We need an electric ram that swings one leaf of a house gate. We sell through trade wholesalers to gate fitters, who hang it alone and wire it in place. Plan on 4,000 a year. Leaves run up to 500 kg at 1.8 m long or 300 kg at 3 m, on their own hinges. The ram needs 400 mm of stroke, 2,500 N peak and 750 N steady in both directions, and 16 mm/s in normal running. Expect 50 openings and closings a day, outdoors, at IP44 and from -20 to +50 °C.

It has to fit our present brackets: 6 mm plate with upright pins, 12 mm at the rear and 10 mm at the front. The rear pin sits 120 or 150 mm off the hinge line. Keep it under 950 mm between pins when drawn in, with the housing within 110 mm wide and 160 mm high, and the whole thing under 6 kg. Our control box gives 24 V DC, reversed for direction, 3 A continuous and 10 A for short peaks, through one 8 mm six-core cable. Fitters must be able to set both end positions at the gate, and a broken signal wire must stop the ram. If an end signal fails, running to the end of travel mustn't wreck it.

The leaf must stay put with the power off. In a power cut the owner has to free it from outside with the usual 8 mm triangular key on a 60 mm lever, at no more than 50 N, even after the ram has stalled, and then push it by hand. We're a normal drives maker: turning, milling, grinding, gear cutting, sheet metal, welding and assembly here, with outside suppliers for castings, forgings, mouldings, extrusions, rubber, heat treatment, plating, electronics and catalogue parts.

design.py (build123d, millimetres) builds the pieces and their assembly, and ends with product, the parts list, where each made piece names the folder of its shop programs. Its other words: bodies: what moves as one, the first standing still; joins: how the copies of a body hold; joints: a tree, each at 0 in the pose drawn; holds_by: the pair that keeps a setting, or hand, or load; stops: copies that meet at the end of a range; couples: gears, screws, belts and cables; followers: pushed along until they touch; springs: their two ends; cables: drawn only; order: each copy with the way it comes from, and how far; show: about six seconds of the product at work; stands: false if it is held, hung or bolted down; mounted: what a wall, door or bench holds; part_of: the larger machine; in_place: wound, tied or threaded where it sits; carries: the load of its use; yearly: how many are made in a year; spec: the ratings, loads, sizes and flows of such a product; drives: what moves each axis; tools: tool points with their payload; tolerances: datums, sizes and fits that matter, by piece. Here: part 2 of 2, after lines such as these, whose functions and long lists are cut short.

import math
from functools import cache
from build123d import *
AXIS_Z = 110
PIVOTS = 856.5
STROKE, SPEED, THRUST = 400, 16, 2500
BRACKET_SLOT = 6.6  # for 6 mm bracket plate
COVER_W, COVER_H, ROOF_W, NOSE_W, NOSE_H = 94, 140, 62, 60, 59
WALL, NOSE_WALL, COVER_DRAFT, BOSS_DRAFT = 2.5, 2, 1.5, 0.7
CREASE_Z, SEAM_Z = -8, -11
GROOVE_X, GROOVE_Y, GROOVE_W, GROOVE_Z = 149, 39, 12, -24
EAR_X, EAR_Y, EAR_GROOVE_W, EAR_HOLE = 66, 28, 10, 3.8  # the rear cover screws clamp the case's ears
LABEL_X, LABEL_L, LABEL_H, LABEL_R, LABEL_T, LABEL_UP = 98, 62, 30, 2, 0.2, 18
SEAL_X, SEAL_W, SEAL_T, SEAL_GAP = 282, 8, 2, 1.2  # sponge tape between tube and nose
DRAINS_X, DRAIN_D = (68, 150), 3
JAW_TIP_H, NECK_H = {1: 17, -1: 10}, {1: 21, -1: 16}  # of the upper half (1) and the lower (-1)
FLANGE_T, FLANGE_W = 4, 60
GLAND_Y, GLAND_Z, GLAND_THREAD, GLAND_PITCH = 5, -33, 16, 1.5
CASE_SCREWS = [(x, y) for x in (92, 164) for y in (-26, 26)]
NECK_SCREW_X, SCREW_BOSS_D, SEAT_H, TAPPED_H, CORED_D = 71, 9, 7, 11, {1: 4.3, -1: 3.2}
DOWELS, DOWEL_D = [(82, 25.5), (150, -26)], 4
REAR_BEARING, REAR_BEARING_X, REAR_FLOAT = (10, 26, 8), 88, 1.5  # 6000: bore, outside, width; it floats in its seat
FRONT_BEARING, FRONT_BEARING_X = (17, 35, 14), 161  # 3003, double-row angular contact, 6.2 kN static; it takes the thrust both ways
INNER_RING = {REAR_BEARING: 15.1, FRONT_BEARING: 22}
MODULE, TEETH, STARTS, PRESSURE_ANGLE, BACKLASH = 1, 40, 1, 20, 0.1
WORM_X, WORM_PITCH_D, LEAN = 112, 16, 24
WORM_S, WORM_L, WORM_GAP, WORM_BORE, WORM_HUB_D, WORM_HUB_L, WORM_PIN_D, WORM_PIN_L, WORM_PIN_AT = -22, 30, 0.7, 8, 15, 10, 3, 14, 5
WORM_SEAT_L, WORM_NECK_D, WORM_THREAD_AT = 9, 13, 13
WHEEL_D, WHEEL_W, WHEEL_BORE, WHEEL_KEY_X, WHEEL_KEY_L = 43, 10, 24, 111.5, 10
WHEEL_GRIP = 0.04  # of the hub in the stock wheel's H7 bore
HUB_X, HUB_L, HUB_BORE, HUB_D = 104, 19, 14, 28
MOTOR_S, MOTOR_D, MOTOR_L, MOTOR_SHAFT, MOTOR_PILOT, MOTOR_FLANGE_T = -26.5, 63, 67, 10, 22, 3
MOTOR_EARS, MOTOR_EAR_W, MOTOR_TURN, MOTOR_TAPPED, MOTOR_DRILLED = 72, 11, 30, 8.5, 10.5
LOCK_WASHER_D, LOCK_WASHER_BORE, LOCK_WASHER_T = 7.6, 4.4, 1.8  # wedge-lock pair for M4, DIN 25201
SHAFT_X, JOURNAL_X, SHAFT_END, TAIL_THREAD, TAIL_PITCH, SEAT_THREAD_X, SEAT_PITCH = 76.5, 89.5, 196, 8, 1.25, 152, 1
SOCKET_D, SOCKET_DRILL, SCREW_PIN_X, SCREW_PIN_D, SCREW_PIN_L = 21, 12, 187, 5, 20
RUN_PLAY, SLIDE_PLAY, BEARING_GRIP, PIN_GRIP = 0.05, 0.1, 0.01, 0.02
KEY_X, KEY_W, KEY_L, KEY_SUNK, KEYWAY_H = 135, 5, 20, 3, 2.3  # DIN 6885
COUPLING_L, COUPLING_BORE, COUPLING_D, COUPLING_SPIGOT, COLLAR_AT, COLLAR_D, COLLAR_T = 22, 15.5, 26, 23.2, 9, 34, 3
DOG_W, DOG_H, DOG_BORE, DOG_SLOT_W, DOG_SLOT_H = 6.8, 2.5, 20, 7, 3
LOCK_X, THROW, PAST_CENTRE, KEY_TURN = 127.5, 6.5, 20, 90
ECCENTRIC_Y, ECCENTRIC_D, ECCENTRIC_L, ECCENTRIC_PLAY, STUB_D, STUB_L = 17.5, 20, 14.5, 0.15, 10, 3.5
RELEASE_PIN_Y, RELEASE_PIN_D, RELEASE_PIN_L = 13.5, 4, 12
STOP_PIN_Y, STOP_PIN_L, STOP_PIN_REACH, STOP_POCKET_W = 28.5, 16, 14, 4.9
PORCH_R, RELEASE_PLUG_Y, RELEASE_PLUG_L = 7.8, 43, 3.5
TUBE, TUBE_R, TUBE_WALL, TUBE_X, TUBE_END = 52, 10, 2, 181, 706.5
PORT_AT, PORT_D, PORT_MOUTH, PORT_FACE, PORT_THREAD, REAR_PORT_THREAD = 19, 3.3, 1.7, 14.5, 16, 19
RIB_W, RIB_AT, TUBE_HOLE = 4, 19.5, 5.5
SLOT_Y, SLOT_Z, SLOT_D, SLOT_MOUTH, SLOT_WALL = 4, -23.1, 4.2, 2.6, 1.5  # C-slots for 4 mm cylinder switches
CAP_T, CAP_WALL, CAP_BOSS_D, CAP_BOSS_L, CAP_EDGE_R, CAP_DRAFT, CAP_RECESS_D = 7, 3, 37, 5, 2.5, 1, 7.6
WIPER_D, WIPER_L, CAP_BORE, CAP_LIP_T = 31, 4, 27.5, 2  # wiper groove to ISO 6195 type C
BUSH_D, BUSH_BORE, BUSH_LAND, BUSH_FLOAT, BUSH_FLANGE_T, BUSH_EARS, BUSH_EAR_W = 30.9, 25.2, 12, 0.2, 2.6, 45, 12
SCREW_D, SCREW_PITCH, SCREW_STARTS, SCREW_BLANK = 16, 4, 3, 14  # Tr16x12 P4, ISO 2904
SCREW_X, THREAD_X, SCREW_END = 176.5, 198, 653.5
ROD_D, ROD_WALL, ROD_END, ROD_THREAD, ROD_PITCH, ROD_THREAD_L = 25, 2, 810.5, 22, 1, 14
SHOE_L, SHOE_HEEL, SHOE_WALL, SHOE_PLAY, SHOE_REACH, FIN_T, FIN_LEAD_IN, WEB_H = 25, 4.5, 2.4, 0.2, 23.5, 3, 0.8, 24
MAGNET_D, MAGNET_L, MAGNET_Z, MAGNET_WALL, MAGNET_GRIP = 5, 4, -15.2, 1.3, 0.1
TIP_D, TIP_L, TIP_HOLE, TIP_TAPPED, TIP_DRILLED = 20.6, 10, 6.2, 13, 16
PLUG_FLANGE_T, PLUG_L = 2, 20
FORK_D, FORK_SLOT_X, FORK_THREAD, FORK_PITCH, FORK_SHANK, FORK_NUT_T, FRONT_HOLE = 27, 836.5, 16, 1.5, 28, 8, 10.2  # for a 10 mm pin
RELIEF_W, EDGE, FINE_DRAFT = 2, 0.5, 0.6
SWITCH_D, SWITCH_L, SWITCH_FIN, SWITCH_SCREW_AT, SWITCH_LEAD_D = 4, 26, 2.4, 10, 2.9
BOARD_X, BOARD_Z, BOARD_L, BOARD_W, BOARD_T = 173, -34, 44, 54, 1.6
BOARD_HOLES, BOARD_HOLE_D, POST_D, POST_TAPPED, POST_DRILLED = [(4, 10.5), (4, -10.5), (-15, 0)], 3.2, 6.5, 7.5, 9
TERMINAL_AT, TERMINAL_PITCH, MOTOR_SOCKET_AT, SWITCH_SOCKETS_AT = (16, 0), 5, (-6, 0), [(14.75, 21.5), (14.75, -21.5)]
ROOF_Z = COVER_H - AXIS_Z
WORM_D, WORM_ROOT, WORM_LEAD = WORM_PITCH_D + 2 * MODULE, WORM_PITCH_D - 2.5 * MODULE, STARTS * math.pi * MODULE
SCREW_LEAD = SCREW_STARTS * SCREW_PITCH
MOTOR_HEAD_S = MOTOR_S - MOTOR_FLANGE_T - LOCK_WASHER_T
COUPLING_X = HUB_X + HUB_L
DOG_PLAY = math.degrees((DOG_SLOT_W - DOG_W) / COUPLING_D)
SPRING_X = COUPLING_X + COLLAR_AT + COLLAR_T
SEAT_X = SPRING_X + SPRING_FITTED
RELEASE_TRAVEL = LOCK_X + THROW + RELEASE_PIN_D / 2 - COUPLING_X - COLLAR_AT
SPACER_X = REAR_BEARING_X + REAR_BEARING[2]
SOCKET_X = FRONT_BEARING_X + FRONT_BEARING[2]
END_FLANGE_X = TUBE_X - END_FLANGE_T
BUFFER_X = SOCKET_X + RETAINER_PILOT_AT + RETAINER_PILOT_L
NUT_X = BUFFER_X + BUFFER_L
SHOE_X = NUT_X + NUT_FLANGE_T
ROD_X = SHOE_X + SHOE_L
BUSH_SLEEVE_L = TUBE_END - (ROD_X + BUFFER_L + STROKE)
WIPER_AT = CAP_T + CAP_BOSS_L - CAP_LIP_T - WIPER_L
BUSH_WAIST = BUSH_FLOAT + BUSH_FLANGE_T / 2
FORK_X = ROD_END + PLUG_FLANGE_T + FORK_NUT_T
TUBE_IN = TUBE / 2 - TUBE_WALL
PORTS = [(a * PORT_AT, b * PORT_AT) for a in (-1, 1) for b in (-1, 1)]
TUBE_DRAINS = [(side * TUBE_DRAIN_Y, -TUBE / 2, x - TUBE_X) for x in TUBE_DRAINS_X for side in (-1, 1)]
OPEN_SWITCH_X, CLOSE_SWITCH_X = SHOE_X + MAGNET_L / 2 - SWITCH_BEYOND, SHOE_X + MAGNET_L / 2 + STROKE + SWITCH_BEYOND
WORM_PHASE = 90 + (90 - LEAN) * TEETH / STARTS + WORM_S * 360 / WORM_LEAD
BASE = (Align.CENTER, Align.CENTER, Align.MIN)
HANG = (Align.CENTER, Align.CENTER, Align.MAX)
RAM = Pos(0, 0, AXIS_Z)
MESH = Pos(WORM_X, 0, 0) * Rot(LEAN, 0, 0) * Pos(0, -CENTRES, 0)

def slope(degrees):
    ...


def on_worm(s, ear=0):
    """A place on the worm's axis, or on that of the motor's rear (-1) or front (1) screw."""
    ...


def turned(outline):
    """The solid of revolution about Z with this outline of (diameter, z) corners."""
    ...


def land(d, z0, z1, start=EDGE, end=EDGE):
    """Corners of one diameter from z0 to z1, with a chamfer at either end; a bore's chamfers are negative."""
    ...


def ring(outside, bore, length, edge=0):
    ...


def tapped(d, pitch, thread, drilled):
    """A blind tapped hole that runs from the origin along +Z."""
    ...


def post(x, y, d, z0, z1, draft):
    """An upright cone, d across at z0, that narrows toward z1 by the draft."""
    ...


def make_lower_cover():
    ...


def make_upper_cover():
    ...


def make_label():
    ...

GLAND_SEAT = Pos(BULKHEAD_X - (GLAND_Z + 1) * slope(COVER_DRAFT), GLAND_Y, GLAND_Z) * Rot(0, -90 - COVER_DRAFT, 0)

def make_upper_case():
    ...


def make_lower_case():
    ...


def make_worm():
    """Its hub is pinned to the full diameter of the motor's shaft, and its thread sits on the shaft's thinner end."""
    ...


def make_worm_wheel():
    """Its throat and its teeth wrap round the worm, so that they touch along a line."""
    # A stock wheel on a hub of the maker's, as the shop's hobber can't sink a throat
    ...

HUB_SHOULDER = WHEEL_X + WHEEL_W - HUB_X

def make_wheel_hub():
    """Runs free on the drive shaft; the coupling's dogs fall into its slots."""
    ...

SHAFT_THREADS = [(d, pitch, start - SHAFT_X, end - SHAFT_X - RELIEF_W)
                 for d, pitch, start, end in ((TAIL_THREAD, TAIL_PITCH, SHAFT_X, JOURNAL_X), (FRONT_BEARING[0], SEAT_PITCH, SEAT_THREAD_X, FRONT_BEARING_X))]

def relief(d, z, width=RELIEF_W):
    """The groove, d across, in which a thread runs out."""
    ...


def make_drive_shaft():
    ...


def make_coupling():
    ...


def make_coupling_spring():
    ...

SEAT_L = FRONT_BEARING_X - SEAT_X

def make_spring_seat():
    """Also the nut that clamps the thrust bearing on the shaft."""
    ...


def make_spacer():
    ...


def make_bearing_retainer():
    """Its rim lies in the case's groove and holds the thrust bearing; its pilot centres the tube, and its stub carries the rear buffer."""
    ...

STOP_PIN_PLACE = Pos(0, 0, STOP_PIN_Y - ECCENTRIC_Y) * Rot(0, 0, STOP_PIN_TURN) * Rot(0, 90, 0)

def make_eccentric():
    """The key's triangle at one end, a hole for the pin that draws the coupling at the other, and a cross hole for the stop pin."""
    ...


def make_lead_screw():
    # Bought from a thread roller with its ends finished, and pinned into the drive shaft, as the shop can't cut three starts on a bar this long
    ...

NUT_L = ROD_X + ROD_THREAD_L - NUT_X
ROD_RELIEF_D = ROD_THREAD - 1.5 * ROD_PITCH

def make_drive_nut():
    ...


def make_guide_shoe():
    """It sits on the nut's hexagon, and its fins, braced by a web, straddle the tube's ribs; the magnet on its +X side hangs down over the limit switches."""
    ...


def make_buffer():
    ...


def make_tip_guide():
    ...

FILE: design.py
def make_rod():
    length, bore = ROD_END - ROD_X, ROD_D - 2 * ROD_WALL
    return turned([(ROD_D, 0), (ROD_D, length), (ROD_THREAD, length), (ROD_THREAD, length - PLUG_L), (bore, length - PLUG_L),
                   (bore, PLUG_L), (ROD_THREAD, PLUG_L), (ROD_THREAD, 0)])


PLUG_OUTLINE = land(ROD_THREAD, 0, PLUG_L - PLUG_FLANGE_T, 0.8, 0) + land(ROD_D - 0.2, PLUG_L - PLUG_FLANGE_T, PLUG_L, 0, EDGE)


def make_rod_plug():
    with BuildPart() as plug:
        add(turned(PLUG_OUTLINE + [(FORK_THREAD, PLUG_L), (FORK_THREAD, 0)]))
        add(relief(ROD_RELIEF_D, PLUG_L - PLUG_FLANGE_T - RELIEF_W), mode=Mode.SUBTRACT)
    return plug.part


FORK_EYE = PIVOTS - FORK_X
FORK_RELIEF = (FORK_THREAD - 1.5 * FORK_PITCH, -2 * FORK_PITCH, 2 * FORK_PITCH)
FORK_OUTLINE = land(FORK_THREAD, -FORK_SHANK, 0, 1.2, 0) + land(FORK_D, 0, FORK_EYE, 1, 0)


def make_front_fork():
    """A clevis for one pivot pin. It stands in the weather under a thick zinc plate, for which its thread is cut to class 6e."""
    with BuildPart() as fork:
        with BuildSketch(Plane.XZ):
            with BuildLine():
                side = Polyline((0, FORK_EYE + FORK_D / 2), (0, -FORK_SHANK), *[(d / 2, z) for d, z in FORK_OUTLINE])
                TangentArc(side @ 1, side @ 0, tangent=(0, 1))
            make_face()
        revolve(axis=Axis.Z)
        add(relief(*FORK_RELIEF), mode=Mode.SUBTRACT)
        with Locations((0, 0, FORK_SLOT_X - FORK_X)):
            Box(2 * FORK_D, BRACKET_SLOT, 2 * FORK_D, align=BASE, mode=Mode.SUBTRACT)
        with Locations(Pos(0, 0, FORK_EYE) * Rot(90, 0, 0)):
            Cylinder(FRONT_HOLE / 2, 2 * FORK_D, mode=Mode.SUBTRACT)
    return fork.part


# ---------------------------------------------------------------- tube and cap

def tube_section():
    """Four screw ports, two guide ribs, a rib under the roof for the pilot, and two switch slots that open downward."""
    with BuildSketch() as hollow:
        Rectangle(2 * TUBE_IN, 2 * TUBE_IN)
        with GridLocations(2 * PORT_FACE + TUBE, 2 * PORT_FACE + TUBE, 2, 2):
            RectangleRounded(TUBE, TUBE, PORT_AT - PORT_FACE, mode=Mode.SUBTRACT)
        with PolarLocations(PORT_AT * math.sqrt(2), 4, 45):
            Circle(PORT_D / 2)
            Rectangle(8, PORT_MOUTH, align=(Align.MAX, Align.CENTER))
        with PolarLocations(RIB_AT + 5, 3, 0, 270):
            RectangleRounded(10, RIB_W, 0.6, mode=Mode.SUBTRACT)
        with Locations((0, -RIB_AT - 5)):
            RectangleRounded(2 * (SLOT_Y + SLOT_WALL) + SLOT_D, 10, SLOT_D / 2 + SLOT_WALL, mode=Mode.SUBTRACT)
    with BuildSketch() as section:
        RectangleRounded(TUBE, TUBE, TUBE_R)
        add(hollow.sketch, mode=Mode.SUBTRACT)
        with Locations((-SLOT_Y, SLOT_Z), (SLOT_Y, SLOT_Z)):
            Circle(SLOT_D / 2, mode=Mode.SUBTRACT)
            Rectangle(SLOT_MOUTH, SLOT_D, align=(Align.CENTER, Align.MAX), mode=Mode.SUBTRACT)
    return section.sketch


def make_tube():
    section = tube_section()
    with BuildPart() as tube:
        extrude(section, TUBE_END - TUBE_X)
        with Locations((0, 0, TUBE_END - TUBE_X)), Locations(*PORTS):
            Cylinder(4 / 2, PORT_THREAD, align=HANG, mode=Mode.SUBTRACT)  # M4
        add([Pos(x, y, 0) * tapped(5, 0.8, REAR_PORT_THREAD, REAR_PORT_THREAD + 4) for x, y in PORTS], mode=Mode.SUBTRACT)
        with Locations(*[Plane(drain, z_dir=(0, 1, 0)) for drain in TUBE_DRAINS]):
            Cylinder(DRAIN_D / 2, 2 * TUBE_WALL, align=BASE, mode=Mode.SUBTRACT)
    return tube.part


def make_front_cap():
    """A hollow plate with a boss; wiper and bush go in from behind, and the lip keeps them in."""
    size, inside = TUBE + 0.4, TUBE + 0.4 - 2 * CAP_WALL
    with BuildPart() as coring:
        with BuildSketch():
            Rectangle(inside, inside)
            with GridLocations(2 * PORT_AT + 10, 2 * PORT_AT + 10, 2, 2):
                RectangleRounded(CAP_RECESS_D + 14, CAP_RECESS_D + 14, CAP_RECESS_D / 2 + 2, mode=Mode.SUBTRACT)
        extrude(amount=CAP_T - CAP_WALL, taper=CAP_DRAFT)
        add(post(0, 0, CAP_BOSS_D - 1, BUSH_FLOAT + BUSH_FLANGE_T, CAP_T, -CAP_DRAFT), mode=Mode.SUBTRACT)
    with BuildPart() as cap:
        with BuildSketch():
            RectangleRounded(size, size, TUBE_R)
        extrude(amount=CAP_T, taper=CAP_DRAFT)
        fillet(cap.edges().group_by(Axis.Z)[-1], CAP_EDGE_R)
        add(post(0, 0, CAP_BOSS_D, CAP_T, CAP_T + CAP_BOSS_L, 3))
        fillet(cap.edges().group_by(Axis.Z)[-1], 1.5)
        add(coring.part, mode=Mode.SUBTRACT)
        add(post(0, 0, WIPER_D, WIPER_AT + WIPER_L, 0, -FINE_DRAFT), mode=Mode.SUBTRACT)
        Cylinder(CAP_BORE / 2, CAP_T + CAP_BOSS_L, align=BASE, mode=Mode.SUBTRACT)
        add([post(x, y, CAP_RECESS_D, CAP_WALL, CAP_T + 1, -CAP_DRAFT) for x, y in PORTS], mode=Mode.SUBTRACT)
        with Locations(*PORTS):
            Cylinder(4.4 / 2, 2 * CAP_T, mode=Mode.SUBTRACT)
    return cap.part


def make_rod_bush():
    """Guides the rod and stops its buffer; the flange's ears are trapped between the cap and the tube's ribs."""
    with BuildPart() as bush:
        with BuildSketch(Plane.XY.offset(BUSH_WAIST)) as flange:
            Circle(CAP_BOSS_D / 2)
            Rectangle(BUSH_EARS, BUSH_EAR_W)
            fillet(flange.vertices(), 1.5)
        extrude(amount=BUSH_FLANGE_T / 2, both=True)
        add([post(0, 0, BUSH_D, BUSH_WAIST, end, FINE_DRAFT) for end in (WIPER_AT, -BUSH_SLEEVE_L)])
        add(post(0, 0, BUSH_BORE, WIPER_AT, WIPER_AT - BUSH_LAND, 0), mode=Mode.SUBTRACT)
        add(post(0, 0, BUSH_BORE, WIPER_AT - BUSH_LAND, -BUSH_SLEEVE_L, -FINE_DRAFT), mode=Mode.SUBTRACT)
        chamfer(bush.edges().group_by(Axis.Z)[0].sort_by(SortBy.RADIUS)[0], 0.3)
        chamfer(bush.edges().group_by(Axis.Z)[-1].sort_by(SortBy.RADIUS)[-1], EDGE)
    return bush.part


# ---------------------------------------------------------------- board

def make_terminal_board():
    """After soldering, both sides get an acrylic conformal coat against dew, with terminals and sockets masked."""
    with BuildPart() as board:
        with BuildSketch():
            Rectangle(BOARD_L, BOARD_W)
            with Locations(*BOARD_HOLES):
                Circle(BOARD_HOLE_D / 2, mode=Mode.SUBTRACT)
            with Locations(MOTOR_SOCKET_AT), GridLocations(0, 3.96, 1, 2):  # pins of the JST VH header
                Circle(1.7 / 2, mode=Mode.SUBTRACT)
        extrude(amount=BOARD_T)
    return board.part


# ---------------------------------------------------------------- bought units and standard parts

def make_motor():
    """Can, flange and pilot; the shaft leaves along +Z from the mounting face."""
    with BuildPart() as motor:
        with BuildSketch():
            Circle(MOTOR_D / 2 - 2)
            SlotCenterToCenter(MOTOR_EARS, MOTOR_EAR_W, rotation=MOTOR_TURN)
            with PolarLocations(MOTOR_EARS / 2, 2, MOTOR_TURN):
                Circle(4.4 / 2, mode=Mode.SUBTRACT)
        extrude(amount=-MOTOR_FLANGE_T)
        add(turned([(0, -MOTOR_L - 5)] + land(22, -MOTOR_L - 5, -MOTOR_L, 1, 0) + land(MOTOR_D, -MOTOR_L, -MOTOR_FLANGE_T, 8, 1)
                   + land(MOTOR_PILOT - RUN_PLAY, -MOTOR_FLANGE_T, 2.5, 0, EDGE) + [(0, 2.5)]))
        add(armature(0.5, 0.03), mode=Mode.SUBTRACT)
    return motor.part


def armature(air_gap, play):
    shaft, start, shoulder, end = MOTOR_SHAFT - 0.02 + play, -MOTOR_L - 2 - air_gap, WORM_S + WORM_SEAT_L - MOTOR_S, WORM_S + WORM_L - MOTOR_S
    return turned([(0, start), (shaft, start), (shaft, -60 - air_gap)] + land(44 + 2 * air_gap, -60 - air_gap, -22 + air_gap, 4, 4)
                  + land(20 + 2 * air_gap, -22 + air_gap, -10 + air_gap, 0, 0) + land(shaft, -10 + air_gap, shoulder, 0, 0.3)
                  + land(WORM_BORE - 0.02, shoulder, end, -0.25, EDGE) + [(0, end)])


def make_motor_rotor():
    with BuildPart() as rotor:
        add(armature(0, 0))
        with Locations(Pos(0, 0, WORM_S + WORM_PIN_AT - MOTOR_S) * Rot(0, 90, 0)):
            Cylinder(WORM_PIN_D / 2, 2 * MOTOR_SHAFT, mode=Mode.SUBTRACT)
    return rotor.part


def make_lock_washer():
    """A glued pair of wedge-lock washers; it locks a motor screw and lengthens its grip."""
    return ring(LOCK_WASHER_D, LOCK_WASHER_BORE, LOCK_WASHER_T)


def inner_ring(bearing):
    return ring(INNER_RING[bearing], bearing[0], bearing[2])


def outer_ring(bearing):
    return ring(bearing[1], INNER_RING[bearing] + 0.6, bearing[2], 0.3)


def parallel_key(length):
    with BuildPart() as key:
        with BuildSketch():
            SlotOverall(length, KEY_W)
        extrude(amount=-KEY_W)
    return key.part


def make_release_plug():
    """A rubber cup with a pull tab; it shuts the key's way in."""
    with BuildPart() as plug:
        add(turned([(0, 0)] + land(2 * PORCH_R + 0.4, 0, RELEASE_PLUG_L, EDGE, 0) + land(2 * PORCH_R - 3, 1, RELEASE_PLUG_L, 0, 0)[::-1] + [(0, 1)]))
        Box(1.5, PORCH_R, RELEASE_PLUG_L, align=BASE)
    return plug.part


def make_tube_seal():
    with BuildPart() as seal:
        with BuildSketch():
            RectangleRounded(TUBE + 2 * SEAL_T, TUBE + 2 * SEAL_T, TUBE_R + SEAL_T)
            RectangleRounded(TUBE, TUBE, TUBE_R, mode=Mode.SUBTRACT)
        extrude(amount=SEAL_W)
    return seal.part


def make_wiper():
    back, tip = WIPER_D + 0.3, WIPER_L + 1
    return turned([(back, 0), (back, WIPER_L), (ROD_D + 2, WIPER_L), (ROD_D + 1, tip), (ROD_D - 0.6, tip), (ROD_D + 0.6, 2), (ROD_D + 0.6, 0)])


SWITCH_Z = SLOT_Z - math.sqrt(SLOT_D ** 2 - SLOT_MOUTH ** 2) / 2 + math.sqrt(SWITCH_D ** 2 - SLOT_MOUTH ** 2) / 2
SET_SCREW_TIP, SET_SCREW_L = 1.4, 4


def make_limit_switch():
    """It lies along X in its slot; the set screw bears on the slot's roof and presses it onto the lips."""
    with BuildPart() as switch:
        with BuildSketch(Plane.YZ):
            Circle(SWITCH_D / 2)
            Rectangle(SWITCH_FIN, TUBE / 2 + SWITCH_Z - 0.1, align=(Align.CENTER, Align.MAX))
        extrude(amount=SWITCH_L / 2, both=True)
        with Locations((SWITCH_SCREW_AT, 0)):
            Cylinder(2 / 2, 2 * SWITCH_D, mode=Mode.SUBTRACT)  # M2
    return switch.part


def make_switch_screw():
    with BuildPart() as grub:
        add(turned([(0, -SET_SCREW_L)] + land(2, -SET_SCREW_L, 0, 1 - SET_SCREW_TIP / 2, 0.2) + [(0, 0)]))
        with BuildSketch():
            RegularPolygon(0.9 / 2, 6, major_radius=False)
        extrude(amount=-1.2, mode=Mode.SUBTRACT)
    return grub.part


def make_magnet():
    return turned([(0, 0)] + land(MAGNET_D, 0, MAGNET_L, 0.2, 0.2) + [(0, MAGNET_L)])


TERMINAL_WAYS = [(k - 2.5) * TERMINAL_PITCH for k in range(6)]
TERMINAL_DEPTH, TERMINAL_ENTRY_Z = 9.8, 4
MOTOR_SOCKET, SWITCH_SOCKET = (8.6, 8, 9), (7.4, 5.8, 7)


def make_terminal_block():
    with BuildPart() as block:
        Box(TERMINAL_DEPTH, 6 * TERMINAL_PITCH, 13.8, align=BASE)
        with Locations(*[(0, y, 13.8) for y in TERMINAL_WAYS]):
            Hole(1.8, 3)
        with Locations(*[(TERMINAL_DEPTH / 2, y, TERMINAL_ENTRY_Z) for y in TERMINAL_WAYS]):
            Box(6, 3, 3, mode=Mode.SUBTRACT)
    return block.part


def plug_body(size, play):
    """A two-pole plug with its polarising rib, standing in a socket of this size."""
    length, width, height = size
    with BuildPart() as body:
        with BuildSketch(Plane.XY.offset(2)):
            Rectangle(length - 1.6 + play, width - 1.6 + play)
            Rectangle(1 + play, width / 2, align=(Align.CENTER, Align.MIN))
        extrude(amount=height + 1)
        with Locations((0, 0, 4)):
            Box(length - 0.9 + play, 2 + play, 1 + play)
    return body.part


def socket_body(size):
    with BuildPart() as socket:
        Box(*size, align=BASE)
        add(plug_body(size, 0.06), mode=Mode.SUBTRACT)
    return socket.part


def hex_nut(thread, flats, height):
    corners = flats / math.cos(math.radians(30))
    with BuildPart() as nut:
        with BuildSketch():
            RegularPolygon(corners / 2, 6)
        extrude(amount=height)
        add(turned([(thread, 0), (flats - 0.2, 0), (corners + 0.2, flats / 16), (corners + 0.2, height - flats / 16), (flats - 0.2, height), (thread, height)]), mode=Mode.INTERSECT)
    return nut.part


def make_shaft_nut():
    with BuildPart() as nut:
        add(hex_nut(TAIL_THREAD, 13, 6.8))
        add(turned([(TAIL_THREAD, 6.8), (12.2, 6.8), (10.4, 9.2), (TAIL_THREAD, 9.2)]))
    return nut.part


CABLE_D, GLAND_L = 8, 25


def make_gland():
    with BuildPart() as gland:
        add(turned([(CABLE_D, -8), (16, -8), (16, 0), (15.2, 0), (15.2, 5.5), (21.2, 5.5), (21.2, 19), (15.2, GLAND_L), (CABLE_D, GLAND_L)]))
        add(hex_nut(12, 19, 3.5))
    return gland.part


def screw(d, length, head, height, crown, key=0, point=0):
    """A screw hanging from its bearing face, with a hexagon socket for this key, or else a cross recess."""
    tip = [(d / 5, -length), (d, point - length), (d, 0)] if point else land(d, -length, 0, d / 10, 0)
    shoulder = height - min((head - crown) / 2, 0.7 * height)
    with BuildPart() as part:
        add(turned([(0, -length)] + tip + [(head, 0), (head, shoulder), (crown, height), (0, height)]))
        with BuildSketch(Plane.XY.offset(height)):
            if key:
                RegularPolygon(key / 2, 6, major_radius=False)
            else:
                Rectangle(d, d / 4)
                Rectangle(d / 4, d)
        extrude(amount=-0.6 * height, mode=Mode.SUBTRACT)
    return part.part


def cap_screw(length):
    return screw(4, length, 7, 4, 6.3, key=3)


def tapping_screw(d, length):
    return screw(d, length, 1.9 * d, 0.83 * d, 1.25 * d, point=0.8 * d)


def dowel(d, length):
    return turned([(0, 0)] + land(d, 0, length, d / 10, d / 10) + [(0, length)])


# ---------------------------------------------------------------- places

def along(x):
    """A piece's Z along the rod from station x, its X pointing down."""
    return RAM * Pos(x, 0, 0) * Rot(0, 90, 0)


def upright(x):
    """A piece's Z along the rod from station x, its Y pointing up."""
    return RAM * Location(Plane.YZ.offset(x))


def on_lock(y, turn=PAST_CENTRE - KEY_TURN):
    return RAM * Pos(LOCK_X, y, 0) * Rot(-90, 0, 0) * Rot(0, 0, turn)


def on_board(x, y, z=0):
    """The board hangs under the case with its parts facing down, where the installer reaches them."""
    return RAM * Pos(BOARD_X, 0, BOARD_Z) * FLIP * Pos(x, y, BOARD_T + z)


SWITCHES = [(OPEN_SWITCH_X, -SLOT_Y), (CLOSE_SWITCH_X, SLOT_Y)]
SET_SCREW_Z = SLOT_Z + math.sqrt(SLOT_D ** 2 - SET_SCREW_TIP ** 2) / 2 - SET_SCREW_L
FLANK_Y = COVER_W / 2 - (CREASE_Z - SEAM_Z) * slope(COVER_DRAFT)
FLANK_LEAN = math.degrees(math.atan((FLANK_Y - ROOF_W / 2) / (ROOF_Z + 1 - CREASE_Z)))
FLIP = Rot(180, 0, 0)

if __name__ == "__main__":
    worm_place = RAM * on_worm(WORM_S) * Rot(0, 0, WORM_PHASE)
    motor_socket_place = on_board(*MOTOR_SOCKET_AT) * Rot(0, 0, 90)
    buffer, switch, switch_screw = make_buffer(), make_limit_switch(), make_switch_screw()
    assembly = Compound(children=[
        RAM * make_lower_case(),  # Lower case-1
        RAM * make_upper_case(),  # Upper case-1
        *[RAM * Pos(x, y, -FLANGE_T) * dowel(DOWEL_D, 8) for x, y in DOWELS],  # Dowel
        *[RAM * Pos(x, y, SEAT_H) * cap_screw(16) for x, y in CASE_SCREWS],  # Case screw
        RAM * Pos(NECK_SCREW_X, 0, NECK_H[1]) * cap_screw(30),  # Neck screw-1
        RAM * on_worm(MOTOR_S) * make_motor(),  # Motor-1
        RAM * on_worm(MOTOR_S) * Rot(0, 0, WORM_PHASE) * make_motor_rotor(),  # Motor rotor-1
        *[RAM * on_worm(MOTOR_HEAD_S, ear) * make_lock_washer() for ear in (-1, 1)],  # Lock washer
        *[RAM * on_worm(MOTOR_HEAD_S, ear) * FLIP * cap_screw(12) for ear in (-1, 1)],  # Motor screw
        worm_place * make_worm(),  # Worm-1
        worm_place * Pos(-WORM_PIN_L / 2, 0, WORM_PIN_AT) * Rot(0, 90, 0) * dowel(WORM_PIN_D, WORM_PIN_L),  # Worm pin-1
        along(SHAFT_X) * make_drive_shaft(),  # Drive shaft-1
        along(REAR_BEARING_X) * FLIP * make_shaft_nut(),  # Shaft nut-1
        along(REAR_BEARING_X) * inner_ring(REAR_BEARING),  # Rear bearing inner-1
        along(REAR_BEARING_X) * outer_ring(REAR_BEARING),  # Rear bearing outer-1
        along(SPACER_X) * make_spacer(),  # Spacer-1
        along(HUB_X) * make_wheel_hub(),  # Wheel hub-1
        RAM * Pos(WHEEL_KEY_X, 0, KEY_SUNK - WHEEL_BORE / 2) * parallel_key(WHEEL_KEY_L),  # Wheel key-1
        along(WORM_X) * make_worm_wheel(),  # Worm wheel-1
        RAM * Pos(KEY_X, 0, KEY_SUNK - COUPLING_BORE / 2) * parallel_key(KEY_L),  # Feather key-1
        along(COUPLING_X) * make_coupling(),  # Coupling-1
        along(SPRING_X) * make_coupling_spring(),  # Coupling spring-1
        along(SEAT_X) * make_spring_seat(),  # Spring seat-1
        along(FRONT_BEARING_X) * inner_ring(FRONT_BEARING),  # Front bearing inner-1
        along(FRONT_BEARING_X) * outer_ring(FRONT_BEARING),  # Front bearing outer-1
        along(SOCKET_X) * make_bearing_retainer(),  # Bearing retainer-1
        on_lock(ECCENTRIC_Y) * make_eccentric(),  # Eccentric-1
        on_lock(RELEASE_PIN_Y) * Pos(THROW, 0, 0) * dowel(RELEASE_PIN_D, RELEASE_PIN_L),  # Release pin-1
        on_lock(ECCENTRIC_Y) * STOP_PIN_PLACE * Pos(0, 0, STOP_PIN_REACH - STOP_PIN_L) * dowel(RELEASE_PIN_D, STOP_PIN_L),  # Stop pin-1
        along(SCREW_X) * make_lead_screw(),  # Lead screw-1
        RAM * Pos(SCREW_PIN_X, 0, -SCREW_PIN_L / 2) * dowel(SCREW_PIN_D, SCREW_PIN_L),  # Cross pin-1
        along(SCREW_END) * make_tip_guide(),  # Tip guide-1
        along(SCREW_END + TIP_L) * screw(6, 20, 10.5, 3.3, 5, key=4),  # Tip screw-1
        along(NUT_X) * make_drive_nut(),  # Drive nut-1
        along(SHOE_X + SHOE_HEEL) * make_guide_shoe(),  # Guide shoe-1
        along(SHOE_X) * Pos(-MAGNET_Z, 0, 0) * make_magnet(),  # Magnet-1
        *[along(x) * buffer for x in (BUFFER_X, ROD_X)],  # Buffer
        along(ROD_X) * make_rod(),  # Rod-1
        along(ROD_END + PLUG_FLANGE_T - PLUG_L) * make_rod_plug(),  # Rod plug-1
        along(FORK_X - FORK_NUT_T) * hex_nut(FORK_THREAD, 24, FORK_NUT_T),  # Fork nut-1
        upright(FORK_X) * make_front_fork(),  # Front fork-1
        upright(TUBE_X) * make_tube(),  # Tube-1
        *[upright(END_FLANGE_X) * Pos(x, y, 0) * FLIP * screw(5, 25, 8.5, 5, 7.7, key=4) for x, y in PORTS],  # Tube screw
        *[RAM * Pos(x, y, SWITCH_Z) * switch for x, y in SWITCHES],  # Limit switch
        *[RAM * Pos(x + SWITCH_SCREW_AT, y, SET_SCREW_Z) * FLIP * switch_screw for x, y in SWITCHES],  # Switch screw
        upright(SEAL_X) * make_tube_seal(),  # Tube seal-1
        upright(TUBE_END) * make_front_cap(),  # Front cap-1
        upright(TUBE_END) * make_rod_bush(),  # Rod bush-1
        along(TUBE_END + WIPER_AT) * make_wiper(),  # Wiper-1
        *[upright(TUBE_END + CAP_WALL) * Pos(x, y, 0) * cap_screw(16) for x, y in PORTS],  # Cap screw
        RAM * GLAND_SEAT * make_gland(),  # Gland-1
        on_board(0, 0, -BOARD_T) * make_terminal_board(),  # Terminal board-1
        on_board(*TERMINAL_AT) * make_terminal_block(),  # Terminal block-1
        motor_socket_place * socket_body(MOTOR_SOCKET),  # Motor socket-1
        motor_socket_place * plug_body(MOTOR_SOCKET, 0),  # Motor plug-1
        *[on_board(*at) * socket_body(SWITCH_SOCKET) for at in SWITCH_SOCKETS_AT],  # Limit socket
        *[on_board(*at) * plug_body(SWITCH_SOCKET, 0) for at in SWITCH_SOCKETS_AT],  # Limit plug
        *[on_board(*at) * screw(3, 8, 5.6, 2.4, 3.2) for at in BOARD_HOLES],  # Board screw
        RAM * make_lower_cover(),  # Lower cover-1
        RAM * make_upper_cover(),  # Upper cover-1
        *[RAM * Pos(GROOVE_X, side * GROOVE_Y, GROOVE_Z) * FLIP * tapping_screw(3.5, 13) for side in (-1, 1)],  # Flank screw
        *[RAM * Pos(EAR_X, side * EAR_Y, GROOVE_Z) * FLIP * tapping_screw(3.5, 38) for side in (-1, 1)],  # Ear screw
        on_lock(RELEASE_PLUG_Y, 0) * make_release_plug(),  # Release plug-1
        RAM * Pos(LABEL_X, -FLANK_Y, CREASE_Z) * Rot(90 - FLANK_LEAN, 0, 0) * Pos(0, LABEL_UP, 0) * make_label(),  # Label-1
    ])


# ---------------------------------------------------------------- the product

def at(x, y=0, z=0):
    return [x, y, AXIS_Z + z]


def thread(male, d, pitch, start, end):
    """A thread between two points, or between two heights on the piece's Z axis."""
    start, end = ([0, 0, p] if isinstance(p, (int, float)) else list(p) for p in (start, end))
    return {"male": male, "d": d, "pitch": pitch, "from": start, "to": end}


def made(name, material, finish, **more):
    return {name: {"folder": name.lower().replace(" ", "_"), "material": material, "finish": finish, **more}}


def copies(name, count):
    return [f"{name}-{k + 1}" for k in range(count)]


def put(names, way=None, travel=30, **more):
    step = {"put": [names] if isinstance(names, str) else names}
    return {**step, "from": way, "travel": travel, **more} if way else step


def wire(d, finish, *stations):
    return {"d": d, "finish": finish, "through": [["housing", point, way] for point, way in stations]}


FORE, AFT, FAR, NEAR, UP, DOWN = [1, 0, 0], [-1, 0, 0], [0, 1, 0], [0, -1, 0], [0, 0, 1], [0, 0, -1]
WORM_UP = list(Plane(MESH).z_dir)
WORM_DOWN = [-v for v in WORM_UP]
WORM_AT = list((RAM * MESH).position)
GLAND_OUT = list(Plane(GLAND_SEAT).z_dir)
GLAND_IN = [-v for v in GLAND_OUT]
BOARD_FACE = BOARD_Z - BOARD_T
SHEATH_Y, SHEATH_R, SHEATH_END, CORE_LOOP_X = 25, 25, (196, 8, -67), 208
COIL_X, COIL_Z, COIL_R, COIL_TURNS = 224, -44.5, 15, (4, 0)
LIMITS, SWITCH_BODIES = ["open limit", "closed limit"], ["open switch", "closed switch"]
SWITCH_ENDS = (TUBE_X + SWITCH_L / 2, TUBE_END - SWITCH_L / 2)


def supply_cable():
    """From the gland, in two arcs to the far side of the motor, and under the board to the nose."""
    mouth, inside = (list((RAM * GLAND_SEAT * Pos(0, 0, z)).position) for z in (GLAND_L, -8))
    swing = math.acos(1 - (SHEATH_Y - GLAND_Y) / (2 * SHEATH_R))
    run = SHEATH_R * math.sin(swing)
    return wire(CABLE_D, "black rubber", (mouth, GLAND_IN), (inside, GLAND_IN), (at(inside[0] + run, (GLAND_Y + SHEATH_Y) / 2, GLAND_Z), [math.cos(swing), math.sin(swing), 0]),
                (at(inside[0] + 2 * run, SHEATH_Y, GLAND_Z), FORE), (at(WORM_X + 4, SHEATH_Y, GLAND_Z), FORE), (at(*SHEATH_END), FORE))


def supply_core(k):
    """Cores 0 and 1 reach the open limit, 2 and 3 feed the motor, 4 and 5 reach the closed limit; each loops back into its terminal."""
    x, y, z = SHEATH_END
    dy, dz = [(-2.6, 0.9), (-2.6, -0.9), (-0.4, 1.7), (0.4, -1.7), (2.6, -0.9), (2.6, 0.9)][k]
    way, level = TERMINAL_WAYS[k], BOARD_FACE - TERMINAL_ENTRY_Z
    entry, radius = BOARD_X + TERMINAL_AT[0] + TERMINAL_DEPTH / 2 - 3, (level - z - dz) / 2
    colour = ["white", "grey", "brown", "blue", "yellow", "orange"][k]
    return wire(2.6 if k in (2, 3) else 1.5, f"{colour} plastic", (at(x, y + dy, z + dz), FORE), (at(CORE_LOOP_X, y + dy, z + dz), FORE),
                (at(CORE_LOOP_X + radius, (y + dy + way) / 2, level - radius), [0, (way - y - dy) / (2 * radius), 1]), (at(CORE_LOOP_X, way, level), AFT), (at(entry, way, level), AFT))


def motor_lead(side):
    outlet = (RAM * on_worm(MOTOR_S - 40) * Pos(MOTOR_D / 2, 2 * side, 0)).position
    x, radius = BOARD_X + MOTOR_SOCKET_AT[0], 10
    return wire(2.2, "red plastic" if side < 0 else "black plastic", (list(outlet), FORE), ([x - radius, 2 * side, outlet.Z], FORE), ([x, 2 * side, outlet.Z + radius], UP),
                (at(x, 2 * side, BOARD_FACE - MOTOR_SOCKET[2] - 3), UP))


def switch_lead(k):
    """Two cores in one sheath: along the slot, through the flange's notch and round the board's edge, to a coil of spare lead in the nose and the plug."""
    (x, y), plug = SWITCHES[k], on_board(*SWITCH_SOCKETS_AT[k], SWITCH_SOCKET[2] + 3).position
    side, z, turn, edge = math.copysign(1, y), SWITCH_Z - 0.5, END_FLANGE_X - 10, BOARD_W / 2 + 5
    quarters = [(0, -1, FORE), (1, 0, UP), (0, 1, AFT), (-1, 0, DOWN)] * (COIL_TURNS[k] + 1)
    coil = [(at(COIL_X + a * COIL_R, side * (edge - 0.75 * n), COIL_Z + b * COIL_R), way) for n, (a, b, way) in enumerate(quarters)]
    last = coil[-1][0]
    lead = wire(SWITCH_LEAD_D, "black plastic", (at(END_FLANGE_X + 1, y, z), AFT), (at(turn, y + side * 11, z - 3), [0, side, -0.25]), (at(turn, side * edge, z - 18), DOWN),
                (at(turn + 20, side * edge, COIL_Z - COIL_R), FORE), *coil, ([(last[0] + plug.X) / 2, (last[1] + plug.Y) / 2, plug.Z - 10], [-1, (plug.Y - last[1]) / (last[0] - plug.X), 0]), (list(plug), UP))
    lead["through"].insert(0, [SWITCH_BODIES[k], at(x - SWITCH_L / 2, y, z), AFT])
    return lead


MOTOR = ("brushed DC motor 24 V 54 W 3200 rpm for worm gears, intermittent duty, 63 x 67, with flange, "
         "located 6200 front bearing for 600 N axial, cross-drilled shaft and thermal cut-out")
THRUST_BEARING = "double-row angular contact ball bearing 3003-2RS, 17 x 35 x 14"
STAINLESS = {"finish": "stainless steel", "material": "stainless steel 304"}
BLACK, CASE_GREY = "#1f2126 plastic", "#77757b paint"

product = {
    "name": "Swing-gate linear actuator, 24 V, 2500 N, 400 mm stroke",
    "yearly": 4000,
    "pieces": {
        **made("Lower cover", "ASA", BLACK),
        **made("Upper cover", "ASA", BLACK),
        **made("Label", "PET", "#e6e6ec plastic"),
        **made("Lower case", "aluminium A380", CASE_GREY),
        **made("Upper case", "aluminium A380", CASE_GREY),
        **made("Worm", "case-hardening steel 16MnCr5", "steel"),
        **made("Wheel hub", "phosphor bronze", "bronze"),
        **made("Drive shaft", "steel C45", "steel", threads=[thread(True, *sizes) for sizes in SHAFT_THREADS]),
        **made("Coupling", "steel C45", "steel"),
        **made("Coupling spring", "spring steel", "steel"),
        **made("Spring seat", "free-cutting steel 11SMnPb30", "zinc steel", threads=[thread(False, FRONT_BEARING[0], SEAT_PITCH, 0, SEAT_L)]),
        **made("Bearing retainer", "aluminium 6061-T6", "aluminium"),
        **made("Spacer", "free-cutting steel 11SMnPb30", "zinc steel"),
        **made("Eccentric", "free-cutting steel 11SMnPb30", "zinc steel"),
        **made("Drive nut", "phosphor bronze", "bronze", threads=[thread(True, ROD_THREAD, ROD_PITCH, NUT_L - ROD_THREAD_L + RELIEF_W, NUT_L)]),
        **made("Guide shoe", "acetal (POM)", "white plastic"),
        **made("Buffer", "TPU", "#c9892b plastic"),
        **made("Tip guide", "phosphor bronze", "bronze"),
        **made("Rod", "stainless steel 304", "stainless steel", threads=[thread(False, ROD_THREAD, ROD_PITCH, z, z + PLUG_L) for z in (0, ROD_END - ROD_X - PLUG_L)]),
        **made("Rod plug", "stainless steel 303", "stainless steel", threads=[thread(True, ROD_THREAD, ROD_PITCH, 0, PLUG_L - PLUG_FLANGE_T - RELIEF_W), thread(False, FORK_THREAD, FORK_PITCH, 0, PLUG_L)]),
        **made("Front fork", "free-cutting steel 11SMnPb30", "zinc steel", threads=[thread(True, FORK_THREAD, FORK_PITCH, -FORK_SHANK, FORK_RELIEF[1])]),
        **made("Tube", "aluminium 6063-T6", "aluminium"),
        **made("Front cap", "PA6-GF30", BLACK),
        **made("Rod bush", "acetal (POM)", "white plastic"),
        **made("Terminal board", "FR4", "green plastic"),
        "Motor": {"bought": MOTOR, "finish": "zinc steel", "material": "steel", "grams": 530},
        "Motor rotor": {"bought": MOTOR, "finish": "steel", "material": "steel", "grams": 350},

        "Worm wheel": {"bought": "throated bronze worm wheel, module 1, 40 teeth, right hand, for a 16 mm single-start worm, bore 24 with keyway",
                       "finish": "bronze", "material": "phosphor bronze", "grams": 72},
        "Lead screw": {"bought": "rolled trapezoidal screw Tr16x12 P4, three starts, right hand, one end plain and cross-drilled, the other tapped M6",
                       "finish": "steel", "material": "steel C45", "grams": 560, "threads": [thread(False, 6, 1, SCREW_END - SCREW_X, SCREW_END - SCREW_X - TIP_TAPPED)]},
        "Rear bearing inner": {"bought": "BEARING 6000"},
        "Rear bearing outer": {"bought": "BEARING 6000"},
        "Front bearing inner": {"bought": THRUST_BEARING, "finish": "steel", "material": "bearing steel 100Cr6", "grams": 17},
        "Front bearing outer": {"bought": THRUST_BEARING, "finish": "steel", "material": "bearing steel 100Cr6", "grams": 40},
        "Feather key": {"bought": "parallel key DIN 6885 A 5 x 5 x 20", "finish": "steel", "material": "steel C45", "grams": 4},
        "Wheel key": {"bought": "parallel key DIN 6885 A 5 x 5 x 10", "finish": "steel", "material": "steel C45", "grams": 2},
        "Wiper": {"bought": "rod wiper NBR 25 x 31 x 4, ISO 6195 type C", "finish": "black rubber", "material": "rubber NBR", "grams": 1.5},
        "Tube seal": {"bought": "self-adhesive closed-cell EPDM sponge tape 8 x 2", "finish": "black foam", "material": "foam", "grams": 0.5},
        "Release plug": {"bought": "EPDM blanking plug 16 mm with pull tab", "finish": "black rubber", "material": "rubber EPDM", "grams": 0.6},
        "Limit switch": {"bought": "reed switch for a 4 mm C-slot, 30 V 0.1 A, normally closed, IP67, with two-core lead", "finish": "black plastic", "material": "PA6", "grams": 1,
                         "threads": [thread(False, 2, 0.4, (SWITCH_SCREW_AT, 0, -SWITCH_D / 2), (SWITCH_SCREW_AT, 0, SWITCH_D / 2))]},
        "Magnet": {"bought": "MAGNET 5x4"},
        "Terminal block": {"bought": "PCB screw terminal, 6 poles, 5 mm pitch, 17 A", "finish": "green plastic", "material": "PA6", "grams": 8},
        "Motor socket": {"bought": "JST VH header, 2 poles, 10 A", "finish": "white plastic", "material": "PA6", "grams": 0.6},
        "Motor plug": {"bought": "JST VH plug, 2 poles, 10 A", "finish": "white plastic", "material": "PA6", "grams": 0.8},
        "Limit socket": {"bought": "JST XH header, 2 poles, 3 A", "finish": "white plastic", "material": "PA6", "grams": 0.3},
        "Limit plug": {"bought": "JST XH plug, 2 poles, 3 A", "finish": "white plastic", "material": "PA6", "grams": 0.3},
        "Gland": {"bought": "GLAND M16"},
        "Shaft nut": {"bought": "ISO7040 M8"},
        "Fork nut": {"bought": "ISO4035 M16x1.5"},
        "Dowel": {"bought": "ISO2338 4x8"},
        "Worm pin": {"bought": "ISO2338 3x14"},
        "Release pin": {"bought": "ISO2338 4x12"},
        "Stop pin": {"bought": "ISO2338 4x16"},
        "Cross pin": {"bought": "ISO2338 5x20"},
        "Case screw": {"bought": "ISO4762 M4x16"},
        "Cap screw": {"bought": "ISO4762 M4x16", **STAINLESS},
        "Neck screw": {"bought": "ISO4762 M4x30"},
        "Motor screw": {"bought": "ISO4762 M4x12"},
        "Lock washer": {"bought": "wedge-lock washer pair for M4, DIN 25201, 4.4 x 7.6 x 1.8", "finish": "zinc steel", "material": "steel", "grams": 0.4},
        "Tube screw": {"bought": "ISO4762 M5x25"},
        "Tip screw": {"bought": "ISO7380 M6x20"},
        "Switch screw": {"bought": "ISO4026 M2x4", **STAINLESS},
        "Board screw": {"bought": "ISO7045 M3x8"},
        "Flank screw": {"bought": "TAPPING 3.5x13", **STAINLESS},
        "Ear screw": {"bought": "TAPPING 3.5x38", **STAINLESS},
    },
    "bodies": {
        "housing": ["Lower case-1"],
        "rod": ["Drive nut-1", "Guide shoe-1", "Magnet-1", "Buffer-2", "Rod-1", "Rod plug-1", "Fork nut-1", "Front fork-1"],
        "spindle": ["Drive shaft-1", "Shaft nut-1", "Rear bearing inner-1", "Spacer-1", "Feather key-1", "Coupling spring-1", "Spring seat-1",
                    "Front bearing inner-1", "Lead screw-1", "Cross pin-1", "Tip guide-1", "Tip screw-1"],
        "coupling": ["Coupling-1"],
        "wheel": ["Worm wheel-1", "Wheel hub-1", "Wheel key-1"],
        "rotor": ["Motor rotor-1", "Worm-1", "Worm pin-1"],
        "key": ["Eccentric-1", "Release pin-1", "Stop pin-1"],
        **{body: [f"Limit switch-{k + 1}", f"Switch screw-{k + 1}"] for k, body in enumerate(SWITCH_BODIES)},
    },
    # The two upright pivots, at the holes of both forks, have their pins and brackets on the gate and are not listed
    "joints": [
        {"name": "stroke", "type": "slide", "on": "housing", "moves": "rod", "at": at(TUBE_END), "axis": FORE, "range": [0, STROKE]},
        {"name": "screw", "type": "hinge", "on": "housing", "moves": "spindle", "at": at(WORM_X), "axis": FORE},
        # The range is that with the dogs engaged; once they are released the spindle turns all round in the wheel
        {"name": "dog play", "type": "hinge", "on": "spindle", "moves": "wheel", "at": at(WORM_X), "axis": FORE, "range": [-DOG_PLAY, DOG_PLAY]},
        {"name": "motor", "type": "hinge", "on": "housing", "moves": "rotor", "at": WORM_AT, "axis": WORM_UP},
        # Released, the spring holds the pin 20 degrees past centre, which the collar's drag can't undo below a friction of 0.36
        {"name": "release", "type": "hinge", "on": "housing", "moves": "key", "at": at(LOCK_X, STOP_PIN_Y), "axis": FAR, "range": [0, KEY_TURN]},
        {"name": "clutch", "type": "slide", "on": "spindle", "moves": "coupling", "at": at(COUPLING_X), "axis": FORE, "range": [0, RELEASE_TRAVEL]},
        # Each switch is slid along its slot to suit the gate, and clamped there by its set screw
        *[{"name": name, "type": "slide", "on": "housing", "moves": body, "at": at(x, y, SWITCH_Z), "axis": FORE, "range": [end - x for end in SWITCH_ENDS],
           "holds_by": [screw_copy, "Tube-1"]} for name, body, (x, y), screw_copy in zip(LIMITS, SWITCH_BODIES, SWITCHES, copies("Switch screw", 2))],
    ],
    "stops": [
        {"joint": "stroke", "at": 0, "between": ["Drive nut-1", "Buffer-1"]},
        {"joint": "stroke", "at": STROKE, "between": ["Buffer-2", "Rod bush-1"]},
        {"joint": "release", "at": 0, "between": ["Stop pin-1", "Upper case-1"]},
        {"joint": "release", "at": KEY_TURN, "between": ["Stop pin-1", "Lower case-1"]},
        {"joint": "clutch", "at": 0, "between": ["Coupling-1", "Wheel hub-1"]},
        *[{"joint": name, "at": end - x, "between": [switch_copy, stop]} for name, (x, _), switch_copy in zip(LIMITS, SWITCHES, copies("Limit switch", 2))
          for end, stop in zip(SWITCH_ENDS, ("Lower case-1", "Front cap-1"))],
    ],
    "couples": [
        {"follows": "screw", "drive": "stroke", "ratio": -360 / SCREW_LEAD, "between": ["Lead screw-1", "Drive nut-1"], "starts": SCREW_STARTS},
        # The worm drives the wheel, and the wheel the screw only while the dogs are engaged
        {"follows": "motor", "drive": "screw", "ratio": TEETH / STARTS, "between": ["Worm-1", "Worm wheel-1"], "starts": STARTS},
    ],
    "followers": [{"joint": "clutch", "between": ["Coupling-1", "Release pin-1"], "toward": -1}],
    "springs": [{"copy": "Coupling spring-1", "from": ["coupling", at(SPRING_X)], "to": ["spindle", at(SEAT_X)]}],
    # Worm, dogs and screw run in lithium EP2 grease on synthetic oil, at a friction of 0.10.
    # 0.16 Nm rated and 0.55 Nm peak at the motor, through 40 : 1 at 37% and a 12 mm lead at 70%, give 870 and 2980 N.
    # The worm (3.6 degrees) locks itself down to a friction of 0.06 and holds the gate; the screw (15.3 degrees) runs back up to 0.26, so the released gate swings by hand.
    "drives": [{"joint": "stroke", "by": ["Motor-1", "Motor rotor-1"], "rated": 750, "peak": THRUST, "speed": SPEED}],
    # The gate's hinges carry the leaf of up to 500 kg; the fork takes only the thrust.
    "tools": [{"on": "Front fork-1", "at": at(PIVOTS), "payload_kg": 0}],
    "carries": [{"on": ["Front fork-1"], "newtons": THRUST, "way": AFT}],
    # Motor rail: 24 V DC from the gate's control box, reversed for direction, 3 A rated and 9 A peak; the box holds fuse, driver and current limit, and its stop input cuts this rail.
    #   Two cores of 1.5 mm2 to terminals 3 and 4, the board's suppressors, the VH plug (10 A), two leads of 1 mm2 to the motor.
    # Limit inputs: 24 V, 10 mA from the box. Open limit: terminals 5 and 6, near XH plug. Closed limit: terminals 1 and 2, far XH plug.
    # There is no brake, encoder or fan.
    "cables": [
        supply_cable(),
        *[supply_core(k) for k in range(6)],
        *[motor_lead(side) for side in (-1, 1)],
        *[switch_lead(k) for k in (0, 1)],
    ],
    "order": [
        put("Lower case-1"),
        put(copies("Dowel", 2), UP),
        {"group": "spindle", "steps": [
            put("Drive shaft-1"),
            put(["Front bearing inner-1", "Front bearing outer-1"], AFT, 110),
            put("Spring seat-1", AFT, 100),
            put("Feather key-1", DOWN),
            put("Coupling spring-1", AFT, 100),
            put("Coupling-1", AFT, 80),
            {"group": "wheel", "steps": [put("Wheel hub-1"), put("Wheel key-1", DOWN), put("Worm wheel-1", AFT)]},
            put("@wheel", AFT, 60),
            put("Spacer-1", AFT, 40),
            put(["Rear bearing inner-1", "Rear bearing outer-1"], AFT, 40),
            put("Shaft nut-1", AFT),
            put("Lead screw-1", FORE, 40),
            put("Cross pin-1", UP, 40)]},
        {"group": "retainer", "steps": [put("Bearing retainer-1"), put("Buffer-1", FORE)]},
        {"group": "drive", "steps": [put("@spindle"), put("@retainer", FORE, 490)]},
        put("@drive", UP, 50),
        {"group": "release", "steps": [put("Eccentric-1"), put("Release pin-1", NEAR), put("Stop pin-1", list(Plane(on_lock(ECCENTRIC_Y) * STOP_PIN_PLACE).z_dir))]},
        put("@release", UP, 40),
        put("Upper case-1", UP, 40),
        put([*copies("Case screw", 4), "Neck screw-1"], UP, 40),
        {"group": "nut", "steps": [put("Drive nut-1"), {"group": "shoe", "steps": [put("Guide shoe-1"), put("Magnet-1", AFT)]}, put("@shoe", FORE, 50)]},
        put("@nut", FORE, 38 * SCREW_LEAD, lead=SCREW_LEAD, at=at(NUT_X)),
        put("Tip guide-1", FORE),
        put("Tip screw-1", FORE),
        {"group": "rod", "steps": [put("Rod-1"), put("Buffer-2", AFT), put("Rod plug-1", FORE)]},
        put("@rod", FORE, 450),
        {"group": "tube", "steps": [put("Tube-1"), put(copies("Limit switch", 2), AFT, 450), put(copies("Switch screw", 2), DOWN)]},
        put("@tube", FORE, 640),
        # A ball-end bit reaches these screws past the wheel's housing
        *[{"put": copies("Tube screw", 4)[k::2], "path": [[-26, 0, 0], [0, 0, way]]} for k, way in enumerate((-60, 60))],
        {"group": "cap", "steps": [put("Front cap-1"), put("Wiper-1", AFT), put("Rod bush-1", AFT)]},
        put("@cap", FORE, 180),
        put(copies("Cap screw", 4), FORE, 130),
        {"group": "fork", "steps": [put("Front fork-1"), put("Fork nut-1", AFT)]},
        put("@fork", FORE),
        {"group": "motor", "steps": [put(["Motor-1", "Motor rotor-1"]), put("Worm-1", WORM_UP, 50), put("Worm pin-1", list(Plane(MESH * Rot(0, 0, WORM_PHASE)).x_dir), 50)]},
        # Only the rotor turns as the worm winds into mesh
        put("@motor", WORM_DOWN, 12 * WORM_LEAD, lead=WORM_LEAD, at=WORM_AT),
        *[{"group": f"motor fixing {k}", "steps": [put(f"Motor screw-{k}"), put(f"Lock washer-{k}", WORM_UP)]} for k in (1, 2)],
        *[put(f"@motor fixing {k}", WORM_DOWN, 90) for k in (1, 2)],
        put("Gland-1", GLAND_OUT),
        {"group": "board", "steps": [put("Terminal board-1"), put(["Terminal block-1", "Motor socket-1", *copies("Limit socket", 2)], DOWN)]},
        put("@board", DOWN, 80),
        put(copies("Board screw", 3), DOWN, 80),
        put(["Motor plug-1", *copies("Limit plug", 2)], DOWN, 80),
        {"put": ["Tube seal-1"], "in_place": "wound"},
        put("Lower cover-1", DOWN, 120),
        put("Upper cover-1", UP, 60),
        put([*copies("Flank screw", 2), *copies("Ear screw", 2)], DOWN, 130),
        put("Release plug-1", FAR),
        put("Label-1", [0, -1, slope(FLANK_LEAN)]),
    ],
    # The shaft nut is tightened to 10 Nm, the spring seat to 25 Nm and the tube's screws to 5 Nm.
    # The spring seat, both ends of the rod and all screws in metal are also set with thread locker
    "joins": [
        *[[pin, "Lower case-1", "press"] for pin in copies("Dowel", 2)],
        ["Worm pin-1", "Worm-1", "press"],
        ["Worm wheel-1", "Wheel hub-1", "press"],
        ["Rear bearing inner-1", "Drive shaft-1", "press"],
        ["Front bearing inner-1", "Drive shaft-1", "press"],
        ["Cross pin-1", "Drive shaft-1", "press"],
        ["Release pin-1", "Eccentric-1", "press"],
        ["Stop pin-1", "Eccentric-1", "press"],
        ["Buffer-1", "Bearing retainer-1", "press"],
        ["Buffer-2", "Rod-1", "press"],
        ["Magnet-1", "Guide shoe-1", "press"],
        *[[part, "Terminal board-1", "solder"] for part in ("Terminal block-1", "Motor socket-1", *copies("Limit socket", 2))],
        ["Motor plug-1", "Motor socket-1", "snap"],
        *[[plug, socket, "snap"] for plug, socket in zip(copies("Limit plug", 2), copies("Limit socket", 2))],
        ["Tube seal-1", "Tube-1", "glue"],
        ["Release plug-1", "Upper cover-1", "press"],
        ["Label-1", "Upper cover-1", "glue"],
    ],
    # Only their press fits keep the wheel on its hub and the pin in the worm.
    "tolerances": {
        "Wheel hub": {"features": [{"at": [-(WHEEL_BORE + WHEEL_GRIP) / 2, 0, HUB_SHOULDER / 2], "size": "js7"}]},
        "Worm": {"features": [{"at": [side * (MOTOR_SHAFT + WORM_HUB_D) / 4, 0, WORM_PIN_AT], "d": WORM_PIN_D - PIN_GRIP, "size": [0, 0.018]} for side in (-1, 1)]},
    },
    "show": [
        {"move": {"stroke": STROKE}, "seconds": 2.5},
        {"move": {"stroke": 0}, "seconds": 2.5},
        {"move": {"release": KEY_TURN}, "seconds": 0.6},
        {"move": {"release": 0}, "seconds": 0.6},
    ],
    "stands": False,
    "mounted": ["Lower case-1", "Upper case-1"],
    "part_of": "swing gate",
    "spec": {"size": [881.5, COVER_W, COVER_H], "grams": 5000, "volts": 24, "watts": 72, "ip": 44,
             "work": [{"drive": "release", "by": "hand", "out": "clutch", "travel": DOG_H + 0.5, "newtons": 200}],
             "loads": [{"on": "Front fork-1", "newtons": THRUST, "way": way, "at": at(PIVOTS)} for way in (AFT, FORE)]},
}
